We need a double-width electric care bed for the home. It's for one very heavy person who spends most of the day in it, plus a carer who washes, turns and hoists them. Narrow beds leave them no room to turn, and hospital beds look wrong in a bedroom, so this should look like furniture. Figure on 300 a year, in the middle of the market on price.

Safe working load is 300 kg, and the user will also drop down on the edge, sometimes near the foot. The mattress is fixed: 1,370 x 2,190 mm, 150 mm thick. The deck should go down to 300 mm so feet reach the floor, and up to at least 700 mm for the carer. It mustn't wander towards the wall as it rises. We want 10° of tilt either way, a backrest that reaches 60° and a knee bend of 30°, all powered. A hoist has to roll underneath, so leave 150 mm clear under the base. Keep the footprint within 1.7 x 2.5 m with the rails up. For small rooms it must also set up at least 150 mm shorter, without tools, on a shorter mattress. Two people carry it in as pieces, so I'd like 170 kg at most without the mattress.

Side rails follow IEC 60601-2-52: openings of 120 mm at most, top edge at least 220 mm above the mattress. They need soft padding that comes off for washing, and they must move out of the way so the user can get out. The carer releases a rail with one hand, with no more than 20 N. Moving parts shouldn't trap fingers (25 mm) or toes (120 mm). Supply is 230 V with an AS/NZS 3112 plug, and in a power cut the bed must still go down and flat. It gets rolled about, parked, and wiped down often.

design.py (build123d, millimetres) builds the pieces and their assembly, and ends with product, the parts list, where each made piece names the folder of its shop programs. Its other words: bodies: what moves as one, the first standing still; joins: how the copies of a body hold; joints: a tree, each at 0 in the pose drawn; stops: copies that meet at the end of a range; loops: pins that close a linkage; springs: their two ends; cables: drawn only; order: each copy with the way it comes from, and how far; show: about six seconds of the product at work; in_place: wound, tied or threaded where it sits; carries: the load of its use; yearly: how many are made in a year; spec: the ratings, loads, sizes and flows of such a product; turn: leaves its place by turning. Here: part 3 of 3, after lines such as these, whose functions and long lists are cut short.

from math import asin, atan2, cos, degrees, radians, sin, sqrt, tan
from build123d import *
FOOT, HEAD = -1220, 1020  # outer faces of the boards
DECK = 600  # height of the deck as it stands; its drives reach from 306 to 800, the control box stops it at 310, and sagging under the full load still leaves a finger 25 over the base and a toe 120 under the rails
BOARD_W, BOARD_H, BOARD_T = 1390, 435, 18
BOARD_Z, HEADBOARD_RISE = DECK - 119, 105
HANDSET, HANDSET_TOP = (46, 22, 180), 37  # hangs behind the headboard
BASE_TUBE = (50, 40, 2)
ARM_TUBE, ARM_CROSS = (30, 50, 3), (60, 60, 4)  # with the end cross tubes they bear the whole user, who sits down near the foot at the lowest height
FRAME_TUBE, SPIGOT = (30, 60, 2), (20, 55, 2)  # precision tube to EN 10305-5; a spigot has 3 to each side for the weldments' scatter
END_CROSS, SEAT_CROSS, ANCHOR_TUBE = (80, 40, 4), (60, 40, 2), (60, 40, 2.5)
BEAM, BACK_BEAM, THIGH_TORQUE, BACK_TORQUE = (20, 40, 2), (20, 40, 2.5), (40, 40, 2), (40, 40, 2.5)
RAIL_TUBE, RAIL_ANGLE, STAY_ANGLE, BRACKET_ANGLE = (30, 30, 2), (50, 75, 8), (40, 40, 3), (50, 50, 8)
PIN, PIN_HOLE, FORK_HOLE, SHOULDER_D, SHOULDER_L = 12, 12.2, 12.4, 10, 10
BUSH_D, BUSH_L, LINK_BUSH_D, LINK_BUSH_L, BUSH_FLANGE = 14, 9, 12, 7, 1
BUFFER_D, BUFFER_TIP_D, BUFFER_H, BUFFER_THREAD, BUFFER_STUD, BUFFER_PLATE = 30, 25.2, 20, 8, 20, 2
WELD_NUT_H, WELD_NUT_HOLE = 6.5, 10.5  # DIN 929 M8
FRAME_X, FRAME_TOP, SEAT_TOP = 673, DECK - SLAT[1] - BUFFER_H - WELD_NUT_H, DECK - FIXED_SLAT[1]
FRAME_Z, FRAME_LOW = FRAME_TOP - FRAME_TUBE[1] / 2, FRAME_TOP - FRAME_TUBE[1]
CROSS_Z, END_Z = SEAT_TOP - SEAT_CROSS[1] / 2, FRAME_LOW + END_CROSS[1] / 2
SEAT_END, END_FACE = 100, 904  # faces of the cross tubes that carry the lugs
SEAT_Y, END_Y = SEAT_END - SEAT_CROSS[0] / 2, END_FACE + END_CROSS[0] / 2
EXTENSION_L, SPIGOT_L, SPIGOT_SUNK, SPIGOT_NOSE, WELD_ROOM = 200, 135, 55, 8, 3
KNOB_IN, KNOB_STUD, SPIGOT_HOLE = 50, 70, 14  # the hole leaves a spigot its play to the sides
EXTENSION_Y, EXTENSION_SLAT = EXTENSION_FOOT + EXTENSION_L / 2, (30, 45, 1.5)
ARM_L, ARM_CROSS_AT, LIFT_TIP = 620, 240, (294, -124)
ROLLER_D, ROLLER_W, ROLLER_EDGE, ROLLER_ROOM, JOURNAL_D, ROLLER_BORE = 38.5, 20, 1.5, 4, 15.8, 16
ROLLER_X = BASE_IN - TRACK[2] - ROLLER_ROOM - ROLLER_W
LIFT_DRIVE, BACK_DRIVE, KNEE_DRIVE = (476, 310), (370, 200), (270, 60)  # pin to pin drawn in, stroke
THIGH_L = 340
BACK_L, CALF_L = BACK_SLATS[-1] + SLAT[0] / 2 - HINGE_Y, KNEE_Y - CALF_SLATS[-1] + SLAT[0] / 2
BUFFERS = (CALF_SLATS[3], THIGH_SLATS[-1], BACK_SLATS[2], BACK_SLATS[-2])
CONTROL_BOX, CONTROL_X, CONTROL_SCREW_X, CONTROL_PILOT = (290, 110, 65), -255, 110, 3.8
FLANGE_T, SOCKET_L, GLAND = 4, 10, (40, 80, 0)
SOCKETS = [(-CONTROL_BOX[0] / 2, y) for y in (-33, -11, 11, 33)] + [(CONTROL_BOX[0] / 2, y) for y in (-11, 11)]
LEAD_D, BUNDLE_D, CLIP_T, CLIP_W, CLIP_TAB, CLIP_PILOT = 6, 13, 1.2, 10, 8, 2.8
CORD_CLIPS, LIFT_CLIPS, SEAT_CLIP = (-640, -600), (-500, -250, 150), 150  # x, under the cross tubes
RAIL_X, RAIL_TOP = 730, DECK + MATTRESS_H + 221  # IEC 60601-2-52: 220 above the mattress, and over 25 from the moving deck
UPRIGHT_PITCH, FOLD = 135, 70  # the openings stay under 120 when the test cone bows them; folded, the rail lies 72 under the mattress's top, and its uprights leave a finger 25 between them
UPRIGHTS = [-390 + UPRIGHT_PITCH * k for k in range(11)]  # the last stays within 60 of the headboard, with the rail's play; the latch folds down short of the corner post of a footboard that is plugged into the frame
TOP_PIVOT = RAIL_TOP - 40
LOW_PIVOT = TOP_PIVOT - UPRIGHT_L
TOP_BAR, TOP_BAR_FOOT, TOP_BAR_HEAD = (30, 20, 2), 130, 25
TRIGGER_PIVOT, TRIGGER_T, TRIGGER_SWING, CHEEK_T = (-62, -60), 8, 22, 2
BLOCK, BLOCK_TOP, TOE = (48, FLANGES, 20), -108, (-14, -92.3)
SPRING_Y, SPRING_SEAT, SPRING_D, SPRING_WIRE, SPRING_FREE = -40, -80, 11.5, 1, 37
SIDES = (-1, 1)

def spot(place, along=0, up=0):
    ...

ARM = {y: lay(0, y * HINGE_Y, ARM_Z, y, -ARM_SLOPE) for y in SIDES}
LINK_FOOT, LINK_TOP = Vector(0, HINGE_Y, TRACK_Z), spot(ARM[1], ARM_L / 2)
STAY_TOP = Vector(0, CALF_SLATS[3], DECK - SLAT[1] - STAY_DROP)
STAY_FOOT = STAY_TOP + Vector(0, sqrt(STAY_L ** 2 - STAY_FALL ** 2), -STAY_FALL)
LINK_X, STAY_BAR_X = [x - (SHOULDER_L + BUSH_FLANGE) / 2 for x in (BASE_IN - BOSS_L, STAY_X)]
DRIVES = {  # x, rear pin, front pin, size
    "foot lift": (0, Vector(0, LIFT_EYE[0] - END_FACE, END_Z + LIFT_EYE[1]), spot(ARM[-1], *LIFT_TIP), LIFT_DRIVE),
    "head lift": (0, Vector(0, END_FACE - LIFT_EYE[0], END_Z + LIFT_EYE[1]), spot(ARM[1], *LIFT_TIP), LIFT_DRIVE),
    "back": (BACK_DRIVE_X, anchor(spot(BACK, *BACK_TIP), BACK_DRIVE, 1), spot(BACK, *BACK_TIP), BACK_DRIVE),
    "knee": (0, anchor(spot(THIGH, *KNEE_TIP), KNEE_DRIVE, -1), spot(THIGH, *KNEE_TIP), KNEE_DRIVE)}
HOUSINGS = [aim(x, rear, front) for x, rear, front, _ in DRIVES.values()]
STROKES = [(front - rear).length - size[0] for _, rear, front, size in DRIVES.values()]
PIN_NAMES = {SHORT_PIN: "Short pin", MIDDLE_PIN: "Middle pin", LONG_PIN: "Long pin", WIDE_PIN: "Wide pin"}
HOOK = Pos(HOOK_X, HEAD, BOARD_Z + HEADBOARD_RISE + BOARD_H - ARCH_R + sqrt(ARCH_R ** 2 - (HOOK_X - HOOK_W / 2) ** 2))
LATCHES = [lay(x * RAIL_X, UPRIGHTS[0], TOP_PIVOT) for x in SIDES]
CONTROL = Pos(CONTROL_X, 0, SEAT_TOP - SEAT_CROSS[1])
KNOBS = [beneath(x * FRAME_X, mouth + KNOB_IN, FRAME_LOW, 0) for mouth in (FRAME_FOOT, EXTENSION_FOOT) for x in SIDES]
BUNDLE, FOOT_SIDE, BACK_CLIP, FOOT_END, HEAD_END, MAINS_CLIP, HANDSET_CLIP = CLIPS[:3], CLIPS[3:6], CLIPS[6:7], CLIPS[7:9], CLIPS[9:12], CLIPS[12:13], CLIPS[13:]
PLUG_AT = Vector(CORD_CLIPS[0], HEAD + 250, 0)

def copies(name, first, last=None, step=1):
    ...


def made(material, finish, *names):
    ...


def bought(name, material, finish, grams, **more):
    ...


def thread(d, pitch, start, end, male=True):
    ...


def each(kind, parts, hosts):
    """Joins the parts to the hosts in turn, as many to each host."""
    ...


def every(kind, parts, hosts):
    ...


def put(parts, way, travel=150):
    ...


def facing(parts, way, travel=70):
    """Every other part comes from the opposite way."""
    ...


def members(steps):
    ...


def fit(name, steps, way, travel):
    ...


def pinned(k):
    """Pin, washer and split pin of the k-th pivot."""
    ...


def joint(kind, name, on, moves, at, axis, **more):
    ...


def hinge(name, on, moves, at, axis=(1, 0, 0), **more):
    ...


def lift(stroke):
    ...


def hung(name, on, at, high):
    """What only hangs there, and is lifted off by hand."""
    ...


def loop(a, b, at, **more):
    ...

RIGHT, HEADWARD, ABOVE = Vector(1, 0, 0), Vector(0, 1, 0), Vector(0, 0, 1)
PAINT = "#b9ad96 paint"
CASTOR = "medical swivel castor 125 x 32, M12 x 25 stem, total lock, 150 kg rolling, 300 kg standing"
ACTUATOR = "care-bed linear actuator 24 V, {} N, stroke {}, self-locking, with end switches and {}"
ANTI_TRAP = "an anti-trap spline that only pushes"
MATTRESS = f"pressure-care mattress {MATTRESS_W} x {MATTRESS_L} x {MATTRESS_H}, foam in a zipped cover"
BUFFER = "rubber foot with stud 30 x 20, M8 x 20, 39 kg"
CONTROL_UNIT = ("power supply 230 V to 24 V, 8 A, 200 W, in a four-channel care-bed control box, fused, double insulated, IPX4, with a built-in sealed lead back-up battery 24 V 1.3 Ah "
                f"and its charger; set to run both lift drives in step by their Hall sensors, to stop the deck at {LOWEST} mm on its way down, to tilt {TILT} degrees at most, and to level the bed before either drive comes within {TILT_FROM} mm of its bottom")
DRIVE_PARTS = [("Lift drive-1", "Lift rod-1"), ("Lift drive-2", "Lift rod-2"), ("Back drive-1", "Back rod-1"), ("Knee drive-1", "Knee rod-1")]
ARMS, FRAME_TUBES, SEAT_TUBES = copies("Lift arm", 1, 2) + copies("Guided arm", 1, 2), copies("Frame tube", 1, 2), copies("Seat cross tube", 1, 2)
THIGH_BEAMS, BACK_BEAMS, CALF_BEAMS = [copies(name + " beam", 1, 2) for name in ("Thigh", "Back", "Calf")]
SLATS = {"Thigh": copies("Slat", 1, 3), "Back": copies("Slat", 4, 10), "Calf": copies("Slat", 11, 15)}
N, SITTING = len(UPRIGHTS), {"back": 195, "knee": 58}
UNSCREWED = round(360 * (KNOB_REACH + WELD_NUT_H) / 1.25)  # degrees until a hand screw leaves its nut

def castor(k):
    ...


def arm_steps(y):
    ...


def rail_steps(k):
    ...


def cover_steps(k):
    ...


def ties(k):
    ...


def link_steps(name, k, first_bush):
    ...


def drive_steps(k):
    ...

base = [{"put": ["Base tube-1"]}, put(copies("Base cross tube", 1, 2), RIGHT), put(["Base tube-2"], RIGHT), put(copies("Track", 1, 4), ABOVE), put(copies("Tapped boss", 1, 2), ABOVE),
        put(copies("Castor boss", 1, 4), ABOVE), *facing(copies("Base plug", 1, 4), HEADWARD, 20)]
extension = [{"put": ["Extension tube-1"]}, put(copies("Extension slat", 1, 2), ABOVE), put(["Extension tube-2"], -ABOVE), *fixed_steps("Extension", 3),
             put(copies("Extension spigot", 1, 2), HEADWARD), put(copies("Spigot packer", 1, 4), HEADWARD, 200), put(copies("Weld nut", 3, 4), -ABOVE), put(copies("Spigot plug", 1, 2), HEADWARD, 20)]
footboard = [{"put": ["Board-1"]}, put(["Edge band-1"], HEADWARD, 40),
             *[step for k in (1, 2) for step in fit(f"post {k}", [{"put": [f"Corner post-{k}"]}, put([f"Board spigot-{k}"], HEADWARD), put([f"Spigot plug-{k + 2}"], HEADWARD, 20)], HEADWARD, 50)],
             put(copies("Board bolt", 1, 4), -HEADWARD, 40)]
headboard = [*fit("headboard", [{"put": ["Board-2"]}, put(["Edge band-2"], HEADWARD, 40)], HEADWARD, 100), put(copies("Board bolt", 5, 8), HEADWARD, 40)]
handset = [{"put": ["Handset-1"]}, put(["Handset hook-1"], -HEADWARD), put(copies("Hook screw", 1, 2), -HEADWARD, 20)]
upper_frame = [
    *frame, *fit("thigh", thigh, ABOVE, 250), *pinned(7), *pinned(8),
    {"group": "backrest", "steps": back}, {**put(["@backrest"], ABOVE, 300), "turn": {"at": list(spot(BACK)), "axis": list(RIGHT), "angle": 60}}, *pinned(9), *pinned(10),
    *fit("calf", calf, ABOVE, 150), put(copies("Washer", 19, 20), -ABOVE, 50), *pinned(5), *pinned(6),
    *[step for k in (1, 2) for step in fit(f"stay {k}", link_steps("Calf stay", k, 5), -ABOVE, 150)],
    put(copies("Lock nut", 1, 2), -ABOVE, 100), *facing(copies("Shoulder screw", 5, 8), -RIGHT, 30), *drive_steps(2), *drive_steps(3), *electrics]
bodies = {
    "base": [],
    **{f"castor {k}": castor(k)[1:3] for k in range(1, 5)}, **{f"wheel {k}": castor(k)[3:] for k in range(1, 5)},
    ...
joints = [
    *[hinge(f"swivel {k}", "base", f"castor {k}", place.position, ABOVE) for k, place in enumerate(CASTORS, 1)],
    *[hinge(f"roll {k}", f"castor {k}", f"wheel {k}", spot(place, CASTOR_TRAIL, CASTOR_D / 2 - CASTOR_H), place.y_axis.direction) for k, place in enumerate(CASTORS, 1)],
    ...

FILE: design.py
for name, host, spigot_name, first in (("extension", "frame", "Extension spigot-1", 1), ("footboard", "extension", "Board spigot-1", 3)):
    screws = {f"hand screw {k}": KNOBS[k - 1] for k in (first, first + 1)}
    joints += [*[joint("screw", screw, host, screw, place.position, -ABOVE, pitch=1.25, range=[0, UNSCREWED], comes_out=True) for screw, place in screws.items()],
               joint("slide", name, host, name, (FRAME_X, KNOBS[first].position.Y, FRAME_Z), -HEADWARD, range=[0, SPIGOT_L + SPIGOT_NOSE], comes_out=True,
                     after=dict.fromkeys(screws, UNSCREWED), holds_by=[f"Hand screw-{first}", spigot_name])]

loops = [
    loop("link 2", "head arms", LINK_TOP + LINK_X * RIGHT),
    *[loop("base", arms, spot(ARM[y], ARM_L) + (ROLLER_X + ROLLER_W / 2) * RIGHT, type="slot", along=list(HEADWARD)) for y, arms in zip(SIDES, ("foot arms", "head arms"))],
    *[loop(f"stay {k}", "calf", STAY_TOP + x * STAY_BAR_X * RIGHT) for k, x in enumerate(SIDES, 1)]]
for (name, (x, rear, front, size)), out, parts, driven in zip(DRIVES.items(), STROKES, DRIVE_PARTS, ("foot arms", "head arms", "backrest", "thigh")):
    joints += [hinge(name + " eye", "frame", name + " drive", rear + x * RIGHT),
               joint("slide", name, name + " drive", name + " rod", rear + x * RIGHT, (front - rear).normalized(),
                     range=[round(-out, 2), round(size[1] - out, 2)], holds_by=list(parts), **({} if "lift" in name else {"after": lift(0)}))]
    loops.append(loop(name + " rod", driven, front + x * RIGHT))
stops, springs = [], []
for k, (side, x, latch) in enumerate(zip(("left", "right"), SIDES, LATCHES), 1):
    uprights = [f"Latch upright-{k}", *copies("Upright", (N - 1) * (k - 1) + 1, (N - 1) * k)]
    bodies.update({name: [name] for name in uprights})
    bodies[uprights[0]].append(f"Keeper-{k}")
    bodies[side + " trigger"], bodies[side + " cover"] = [f"Trigger-{k}", f"Trigger hub-{k}", f"Trigger grip-{k}"], members(cover_steps(k)) + ties(k)
    bodies[side + " top bar"] = [name for name in members(rail_steps(k)) if not any(name in body for body in bodies.values())]
    joints += [hinge(side + " rail", "frame", uprights[0], (x * RAIL_X, UPRIGHTS[0], LOW_PIVOT), range=[0, FOLD], after={**lift(0), side + " trigger": TRIGGER_SWING}, holds_by=[f"Trigger-{k}", f"Keeper-{k}"]),
               *[hinge(name, "frame", name, (x * RAIL_X, y, LOW_PIVOT)) for name, y in zip(uprights[1:], UPRIGHTS[1:])],
               hinge(side + " top bar", uprights[0], side + " top bar", latch.position),
               hinge(side + " trigger", side + " top bar", side + " trigger", spot(latch, *TRIGGER_PIVOT), -RIGHT, range=[0, TRIGGER_SWING]),
               hung(side + " cover", side + " top bar", latch.position, 300)]
    loops += [loop(name, side + " top bar", (x * RAIL_X, y, TOP_PIVOT)) for name, y in zip(uprights[1:], UPRIGHTS[1:])]
    stops += [{"joint": side + " rail", "at": 0, "between": [uprights[0], f"Stop block-{k}"]}, {"joint": side + " rail", "at": FOLD, "between": [f"Stop block-{k}", f"Buffer-{2 * len(BUFFERS) + k}"]},
              *[{"joint": side + " trigger", "at": at, "between": [f"Trigger-{k}", f"Stop block-{k}"]} for at in (0, TRIGGER_SWING)]]
    springs.append({"copy": f"Trigger spring-{k}", "from": [side + " top bar", list(spot(latch, SPRING_Y, BLOCK_TOP))], "to": [side + " trigger", list(spot(latch, SPRING_Y, SPRING_SEAT))]})


def lead(socket, *points, d=LEAD_D):
    """A cable from a socket of the control box; it rises to pass over the base tube or the knee drive."""
    x, y = SOCKETS[socket]
    way = RIGHT if x > 0 else -RIGHT
    start = CONTROL.position + Vector(x, y, -CONTROL_BOX[2] / 2) + SOCKET_L * way
    points = [("frame", start, way), ("frame", start + 110 * way + 25 * ABOVE, way), *points]
    return {"d": d, "finish": "black rubber", "through": [[body, list(at), list(heading)] for body, at, heading in points]}


def clipped(places, way, d=LEAD_D, strand=0):
    """The points of a lead in its clips; three leads lie round the middle of a bundle."""
    return [("frame", (place * Pos(0, CLIP_TAB + d / 2, CLIP_T + d / 2) * Rot(strand, 0, 0) * Pos(0, 0, (d - LEAD_D) / 2)).position, way) for place in places]


def gland(k):
    return list(DRIVES)[k] + " drive", (HOUSINGS[k] * Pos(GLAND)).position, -HOUSINGS[k].y_axis.direction


cables = [
    lead(0, *clipped(FOOT_SIDE[:2], -HEADWARD), ("frame", STAY_FOOT + Vector(-FRAME_X, 0, 10), -HEADWARD),
         *clipped(FOOT_SIDE[2:], -HEADWARD), *clipped(FOOT_END, RIGHT), ("frame", (-170, 30 - END_FACE, FRAME_LOW - 10), HEADWARD), gland(0)),
    lead(1, *clipped(BUNDLE, HEADWARD, BUNDLE_D, 60), *clipped(MAINS_CLIP, HEADWARD), ("base", PLUG_AT + 12 * ABOVE, HEADWARD), d=6.4),  # its last clip squeezes the mains cord and takes any pull
    lead(2, *clipped(BUNDLE, HEADWARD, BUNDLE_D, -60), *clipped(HANDSET_CLIP, HEADWARD), ("frame", (CONTROL_X, HEAD + 40, FRAME_Z - 100), RIGHT),
         ("handset", HOOK.position + Vector(0, HANDSET[1] / 2, HANDSET_TOP - HANDSET[2]), ABOVE)),
    lead(3, *clipped(BUNDLE, HEADWARD, BUNDLE_D, 180), *clipped(HEAD_END, RIGHT), ("frame", (210, END_FACE - 30, FRAME_LOW - 10), -HEADWARD), gland(1)),
    lead(4, *clipped(BACK_CLIP, -HEADWARD), gland(2)),
    lead(5, ("frame", (SEAT_CLIP, 20, CROSS_Z - 50), -ABOVE), gland(3))]

product = {
    "name": "Double-width electric care bed",
    "yearly": 300,
    "pieces": {
        **made("mild steel S235", PAINT, "Base cross tube", "Track", "Castor boss", "Tapped boss", "Guide link", "Arm sleeve", "Stub axle", "Arm cross cap", "Extension tube", "Extension spigot",
               "Board spigot", "Fixed slat", "Fixed rim", "Extension rim", "Mattress retainer", "Corner post", "Thigh rim", "Back rim", "Calf rim", "Deck sleeve", "Stay bracket",
               "Frame bracket", "Rail tube", "Clevis", "Spigot packer", "Beam cap", "Deck stop"),
        **made("structural steel S355", PAINT, "Base tube", "Lift arm", "Guided arm", "Arm cross tube", "Lift lever", "Frame tube", "End cross tube", "Seat cross tube", "Seat plate", "Lug", "Lift lug",
               "Slat", "Extension slat", "Thigh beam", "Back beam", "Calf beam", "Thigh torque tube", "Back torque tube", "Knee lever", "Back lever", "Anchor tube", "Anchor bridge", "Rail mount"),
        **made("structural steel S355", "chrome", "Latch upright", "Keeper"), **made("mild steel S235", "zinc steel", "Calf stay"), **made("acetal (POM)", "white plastic", "Roller"),
        **made("stainless steel 304", "stainless steel", "Upright", "Trigger", "Trigger hub", "Latch cheek"), **made("spring steel", "zinc steel", "Trigger spring"),
        **made("aluminium 6063-T6", "#ece4cc paint", "Top bar"), **made("aluminium 6061-T6", "aluminium", "Stop block"),
        **made("TPE", "#c0182a plastic", "Trigger grip"), **made("PA12", "white plastic", "Handset hook"),
        **made("MDF", "oak", "Board"), **made("ABS", "#e8c58c plastic", "Edge band"),
        **made("fabric", "#e3c398 plastic", "Inner panel", "Outer panel", "Cover tie"), **made("fabric", "#6b5540 plastic", "Cover lining"), **made("foam", "#e8e0c8 plastic", "Cover pad"),
        "Castor stem": bought(CASTOR, "zinc steel", "zinc steel", 90, threads=thread(12, 1.75, 0, 25)), "Castor fork": bought(CASTOR, "steel", "#9a8d6e paint", 420),
        "Castor pedal": bought(CASTOR, "pa6", "#2b2a26 plastic", 40), "Castor wheel": bought(CASTOR, "pa6", "#66645e plastic", 160), "Castor tyre": bought(CASTOR, "rubber", "#2a2622 rubber", 180),
        **{f"{name} {part}": bought(ACTUATOR.format(newtons, size[1], extra), material, finish, grams)
           for name, newtons, size, extra in (("Lift", 8000, LIFT_DRIVE, "Hall sensors"), ("Back", 6000, BACK_DRIVE, ANTI_TRAP), ("Knee", 6000, KNEE_DRIVE, ANTI_TRAP))
           for part, material, finish, grams in (("drive", "aluminium and zinc", "black paint", 1500), ("rod", "stainless steel", "chrome", 650))},
        "Control box": bought(CONTROL_UNIT, "PC-ABS V0", "dark grey plastic", 2500),
        "Handset": bought("care-bed handset, eight hold-to-run push buttons and a lock, 24 V", "ABS", "white plastic", 140),
        "Mains plug": bought("mains plug AS/NZS 3112, 10 A, on a two-core cord", "PVC", "black plastic", 60),
        **{f"Mattress {part}": bought(MATTRESS, "foam", "#5b9bea plastic", grams, prop=True) for part, grams in (("foot", 6000), ("thigh", 5000), ("seat", 3000), ("head", 9000))},
        **{f"{name} plug": bought(f"ribbed tube plug {section[0]} x {section[1]}", "polyethylene", "black plastic", 8)
           for name, section in (("Base", BASE_TUBE), ("Arm", ARM_TUBE), ("Anchor", ANCHOR_TUBE), ("Beam", BEAM), ("Back", BACK_BEAM), ("Rail", RAIL_TUBE), ("Top bar", TOP_BAR))},
        "Spigot plug": bought(f"ribbed tube plug {SPIGOT[0]} x {SPIGOT[1]}, tapered cap", "polyethylene", "black plastic", 12),
        "Buffer": bought(BUFFER, "rubber", "black rubber", 13), "Buffer stud": bought(BUFFER, "zinc steel", "zinc steel", 16, threads=thread(BUFFER_THREAD, 1.25, 0, BUFFER_STUD)),
        **{name: bought(f"flanged plain bush {shaft} x {d} x {length}, flange {d + 6}, plastic", "filled pa6 with solid lubricant", "dark grey plastic", grams)
           for name, shaft, d, length, grams in (("Bush", PIN, BUSH_D, BUSH_L, 0.77), ("Link bush", SHOULDER_D, LINK_BUSH_D, LINK_BUSH_L, 0.56))},
        **{name: bought(f"clevis pin ISO2341 B {PIN} x {length}, 3.2 mm cross hole, zinc-plated", "free-cutting steel", "zinc steel", round(9 + 0.89 * length))
           for length, name in PIN_NAMES.items()},
        "Split pin": bought("split pin 3.2 x 22 of soft half-round wire, zinc-plated", "mild steel", "zinc steel", 1),
        **{name: bought(f"P-clip for {d} mm, 10 wide, 3.7 hole", "pa6", "black plastic", grams) for name, d, grams in (("Lead clip", LEAD_D, 0.7), ("Bundle clip", BUNDLE_D, 1.1))},
        "Shoulder screw": bought("shoulder screw 10 x 10, M8, ISO 7379, 12.9", "alloy steel 12.9", "blackened steel", 20, threads=thread(8, 1.25, 0, -13)),
        "Board bolt": bought("furniture connector bolt M6 x 25, head 17, 4 mm hex socket", "zinc steel", "nickel", 8, threads=thread(6, 1, -2, -25)),
        "Weld nut": bought("weld nut DIN 929 M8", "mild steel", PAINT, 5, threads=thread(8, 1.25, 0, WELD_NUT_H, False)),
        "Hand screw": bought(f"star knob 40, M8x{KNOB_STUD} stud, DIN 6336", "pa6, glass-filled, on a steel stud", "black plastic", 47, threads=thread(8, 1.25, 0, -KNOB_STUD)),
        **{name: {"bought": size} for name, size in {
            "Washer": "ISO7089 M12", "Lock nut": "ISO7040 M8", "Rail bolt": "ISO4017 M8x20", "Spring screw": "ISO4762 M5x10", "Box screw": "TAPPING 4.8x16", "Hook screw": "TAPPING 2.9x9.5",
            "Clip screw": "TAPPING 3.5x9.5", "End clip screw": "ISO7045 M3x6", "Low rivet": "RIVET 8x27", "Top rivet": "RIVET 6x25", "Latch rivet": "RIVET 6x29"}.items()}},
    "bodies": bodies,
    "joins": [  # steel is MIG welded, the latch TIG welded
        *every("weld", copies("Base cross tube", 1, 2), copies("Base tube", 1, 2)),

        *each("weld", copies("Track", 1, 4) + copies("Castor boss", 1, 4) + copies("Tapped boss", 1, 2), 5 * copies("Base tube", 1, 2)),
        *each("weld", ARMS + copies("Lift lever", 1, 4) + copies("Arm cross cap", 1, 4), 3 * copies("Arm cross tube", 1, 2)),
        *each("weld", copies("Arm sleeve", 1, 4) + copies("Stub axle", 1, 4) + copies("Tapped boss", 3, 4), 2 * ARMS + ARMS[2:]),
        *every("weld", SEAT_TUBES, copies("Seat plate", 1, 2)), *each("weld", copies("Seat plate", 1, 2), FRAME_TUBES), *every("weld", copies("End cross tube", 1, 2), FRAME_TUBES),
        ["Anchor tube-1", SEAT_TUBES[0], "weld"], *every("weld", ["Anchor bridge-1"], SEAT_TUBES),
        *each("weld", copies("Lug", 1, 16), 2 * SEAT_TUBES), *each("weld", copies("Lift lug", 1, 4) + copies("Lug", 17, 20), copies("End cross tube", 1, 2) + ["Anchor tube-1", SEAT_TUBES[1]]),
        *each("weld", copies("Frame bracket", 1, 4) + copies("Weld nut", 1, 2) + copies("Weld nut", 5, 12) + copies("Corner post", 3, 4) + copies("Deck stop", 1, 8), 12 * FRAME_TUBES),
        *each("weld", copies("Tapped boss", 5, 12), FRAME_TUBES), *each("weld", copies("Fixed slat", 1, 2), SEAT_TUBES), *every("weld", copies("Extension slat", 1, 2), copies("Extension tube", 1, 2)),
        *[join for name in ("Fixed", "Extension") for join in every("weld", copies(name + " slat", 1, 2), copies(name + " rim", 1, 2))],
        *each("weld", copies("Mattress retainer", 1, 4) + copies("Corner post", 1, 2), copies("Fixed rim", 1, 2) + copies("Extension rim", 1, 2) + copies("Board spigot", 1, 2)),
        *each("weld", copies("Extension spigot", 1, 2) + copies("Weld nut", 3, 4), 2 * copies("Extension tube", 1, 2)),
        *[join for host in ("Extension spigot", "Extension tube") for join in each("weld", copies("Spigot packer", 1, 4), copies(host, 1, 2))],

        *[join for name, slats in SLATS.items() for join in every("weld", slats, copies(name + " rim", 1, 2))],
        *every("weld", SLATS["Thigh"] + ["Thigh torque tube-1"], THIGH_BEAMS), *every("weld", SLATS["Back"] + ["Back torque tube-1"], BACK_BEAMS), *every("weld", SLATS["Calf"], CALF_BEAMS),
        *each("weld", copies("Knee lever", 1, 2) + copies("Back lever", 1, 2) + copies("Stay bracket", 1, 2), ["Thigh torque tube-1", "Back torque tube-1", SLATS["Calf"][3]]),
        *each("weld", copies("Deck sleeve", 1, 6), THIGH_BEAMS + BACK_BEAMS + THIGH_BEAMS), *each("weld", copies("Beam cap", 1, 4), BACK_BEAMS + CALF_BEAMS),
        *each("weld", copies("Rail mount", 1, 4), copies("Rail tube", 1, 2)), *each("weld", copies("Clevis", 1, 2 * N), copies("Rail tube", 1, 2)),
        *each("weld", copies("Keeper", 1, 2) + copies("Trigger hub", 1, 2), copies("Latch upright", 1, 2) + copies("Trigger", 1, 2)),
        *each("press", copies("Bush", 1, 20), copies("Arm sleeve", 1, 4) + copies("Deck sleeve", 1, 6)),
        *each("press", copies("Link bush", 1, 8), 2 * copies("Guide link", 1, 2) + 2 * copies("Calf stay", 1, 2)),
        *each("press", copies("Base plug", 1, 4) + copies("Arm plug", 1, 8) + copies("Beam plug", 1, 4) + copies("Rail plug", 1, 4) + copies("Top bar plug", 1, 4),
              copies("Base tube", 1, 2) + ARMS + THIGH_BEAMS + copies("Rail tube", 1, 2) + copies("Top bar", 1, 2)),
        *each("press", copies("Beam plug", 5, 6) + copies("Back plug", 1, 2), CALF_BEAMS + BACK_BEAMS),
        ["Anchor plug-1", "Anchor tube-1", "press"], *each("press", copies("Spigot plug", 1, 4), copies("Extension spigot", 1, 2) + copies("Board spigot", 1, 2)),
        *each("press", copies("Trigger grip", 1, 2), copies("Trigger", 1, 2)), *each("glue", copies("Edge band", 1, 2), copies("Board", 1, 2)),
        *each("sew", copies("Outer panel", 1, 2), copies("Inner panel", 1, 2)), *each("sew", ties(1) + ties(2), copies("Inner panel", 1, 2)),
        *each("sew", copies("Cover lining", 1, 4), [f"{name} panel-{k}" for k in (1, 2) for name in ("Inner", "Outer")]), *each("glue", copies("Cover pad", 1, 2), copies("Cover lining", 1, 3, 2)),
        *every("rests", ["Mattress seat-1"], copies("Fixed slat", 1, 2)), *every("rests", ["Mattress head-1"], SLATS["Back"]), *every("rests", ["Mattress thigh-1"], SLATS["Thigh"]),
        *every("rests", ["Mattress foot-1"], SLATS["Calf"][2:])],
    "joints": joints, "loops": loops, "stops": stops, "springs": springs, "cables": cables,
    "order": [
        *base, *[put(castor(k), -ABOVE, 40) for k in range(1, 5)],
        {"group": "foot arms", "steps": arm_steps(-1)}, {"put": ["@foot arms"], "path": [[0, 310, 0], [0, 0, 300]]},
        {"group": "head arms", "steps": arm_steps(1)},
        {"put": ["@head arms"], "turn": {"at": list(spot(ARM[1], ARM_L)), "axis": [-1, 0, 0], "angle": 45}, "path": [[0, -310, 0], [0, 0, 500]]},
        *[step for k in (1, 2) for step in fit(f"link {k}", link_steps("Guide link", k, 1), -ABOVE, 300)],
        *facing(copies("Shoulder screw", 1, 2), -RIGHT, 30), *facing(copies("Shoulder screw", 3, 4), RIGHT, 30),
        *fit("upper frame", upper_frame, ABOVE, 250), *[step for k in (1, 2, 3, 4) for step in pinned(k)], *drive_steps(0), *drive_steps(1),
        *fit("extension", extension, -HEADWARD, SPIGOT_L + 20), *fit("footboard", footboard, -HEADWARD, SPIGOT_L + 20), put(copies("Hand screw", 1, 4), -ABOVE, KNOB_STUD), *headboard,
        *[step for k, x in enumerate(SIDES, 1) for step in [*fit(f"rail {k}", rail_steps(k), x * RIGHT, 100), put(copies("Rail bolt", 4 * k - 3, 4 * k), x * RIGHT, 40)]],
        put([f"Mattress {part}-1" for part in ("foot", "thigh", "seat", "head")], ABOVE, 450),
        *[step for k in (1, 2) for step in fit(f"cover {k}", cover_steps(k), ABOVE, 300)], {"put": ties(1) + ties(2), "in_place": "tied"},
        *fit("handset", handset, ABOVE, 200), put(["Mains plug-1"], ABOVE)],
    "show": [{"move": lift(-145), "seconds": 1}, {"move": lift(140), "seconds": 1.3}, {"move": {"foot lift": -55, "head lift": 55}, "seconds": 0.9},
             {"move": {**lift(0), **SITTING}, "seconds": 1.5},
             *[{"move": {**lift(0), **SITTING, name: to}, "seconds": seconds} for name, to, seconds in (("right cover", 300, 0.5), ("right trigger", TRIGGER_SWING, 0.3), ("right rail", FOLD, 0.9))]],
    "carries": [{"on": SLATS["Back"], "newtons": 1350}, {"on": copies("Fixed slat", 1, 2), "newtons": 750}, {"on": SLATS["Thigh"] + SLATS["Calf"], "newtons": 900}],  # 300 kg in all
    "spec": {"volts": 230, "watts": 200, "ip": 44,  # mains ends in the double-insulated control box, so the frame needs no earth
             "loads": [*[{"on": "Top bar-2", "newtons": newtons, "way": list(way), "at": [RAIL_X, UPRIGHTS[N // 2], RAIL_TOP]} for newtons, way in ((500, RIGHT), (500, -HEADWARD), (750, -ABOVE))],
                       {"on": "Board-1", "newtons": 500, "way": list(-HEADWARD), "at": [0, FOOT + BOARD_T, BOARD_Z + BOARD_H - 30]},
                       {"on": "Extension slat-2", "newtons": 1350, "way": list(-ABOVE), "at": [0, EXTENSION_Y + SEAT_Y, DECK]}],  # somebody kneels there
             "work": [{"drive": "back", "by": "motor", "out": "back hinge", "travel": 70, "newtons": 1350 * BACK_L / 2, "rated": 6000},
                      {"drive": "knee", "by": "motor", "out": "thigh hinge", "travel": 33, "newtons": 900 * THIGH_L * 0.75, "rated": 6000}]}}
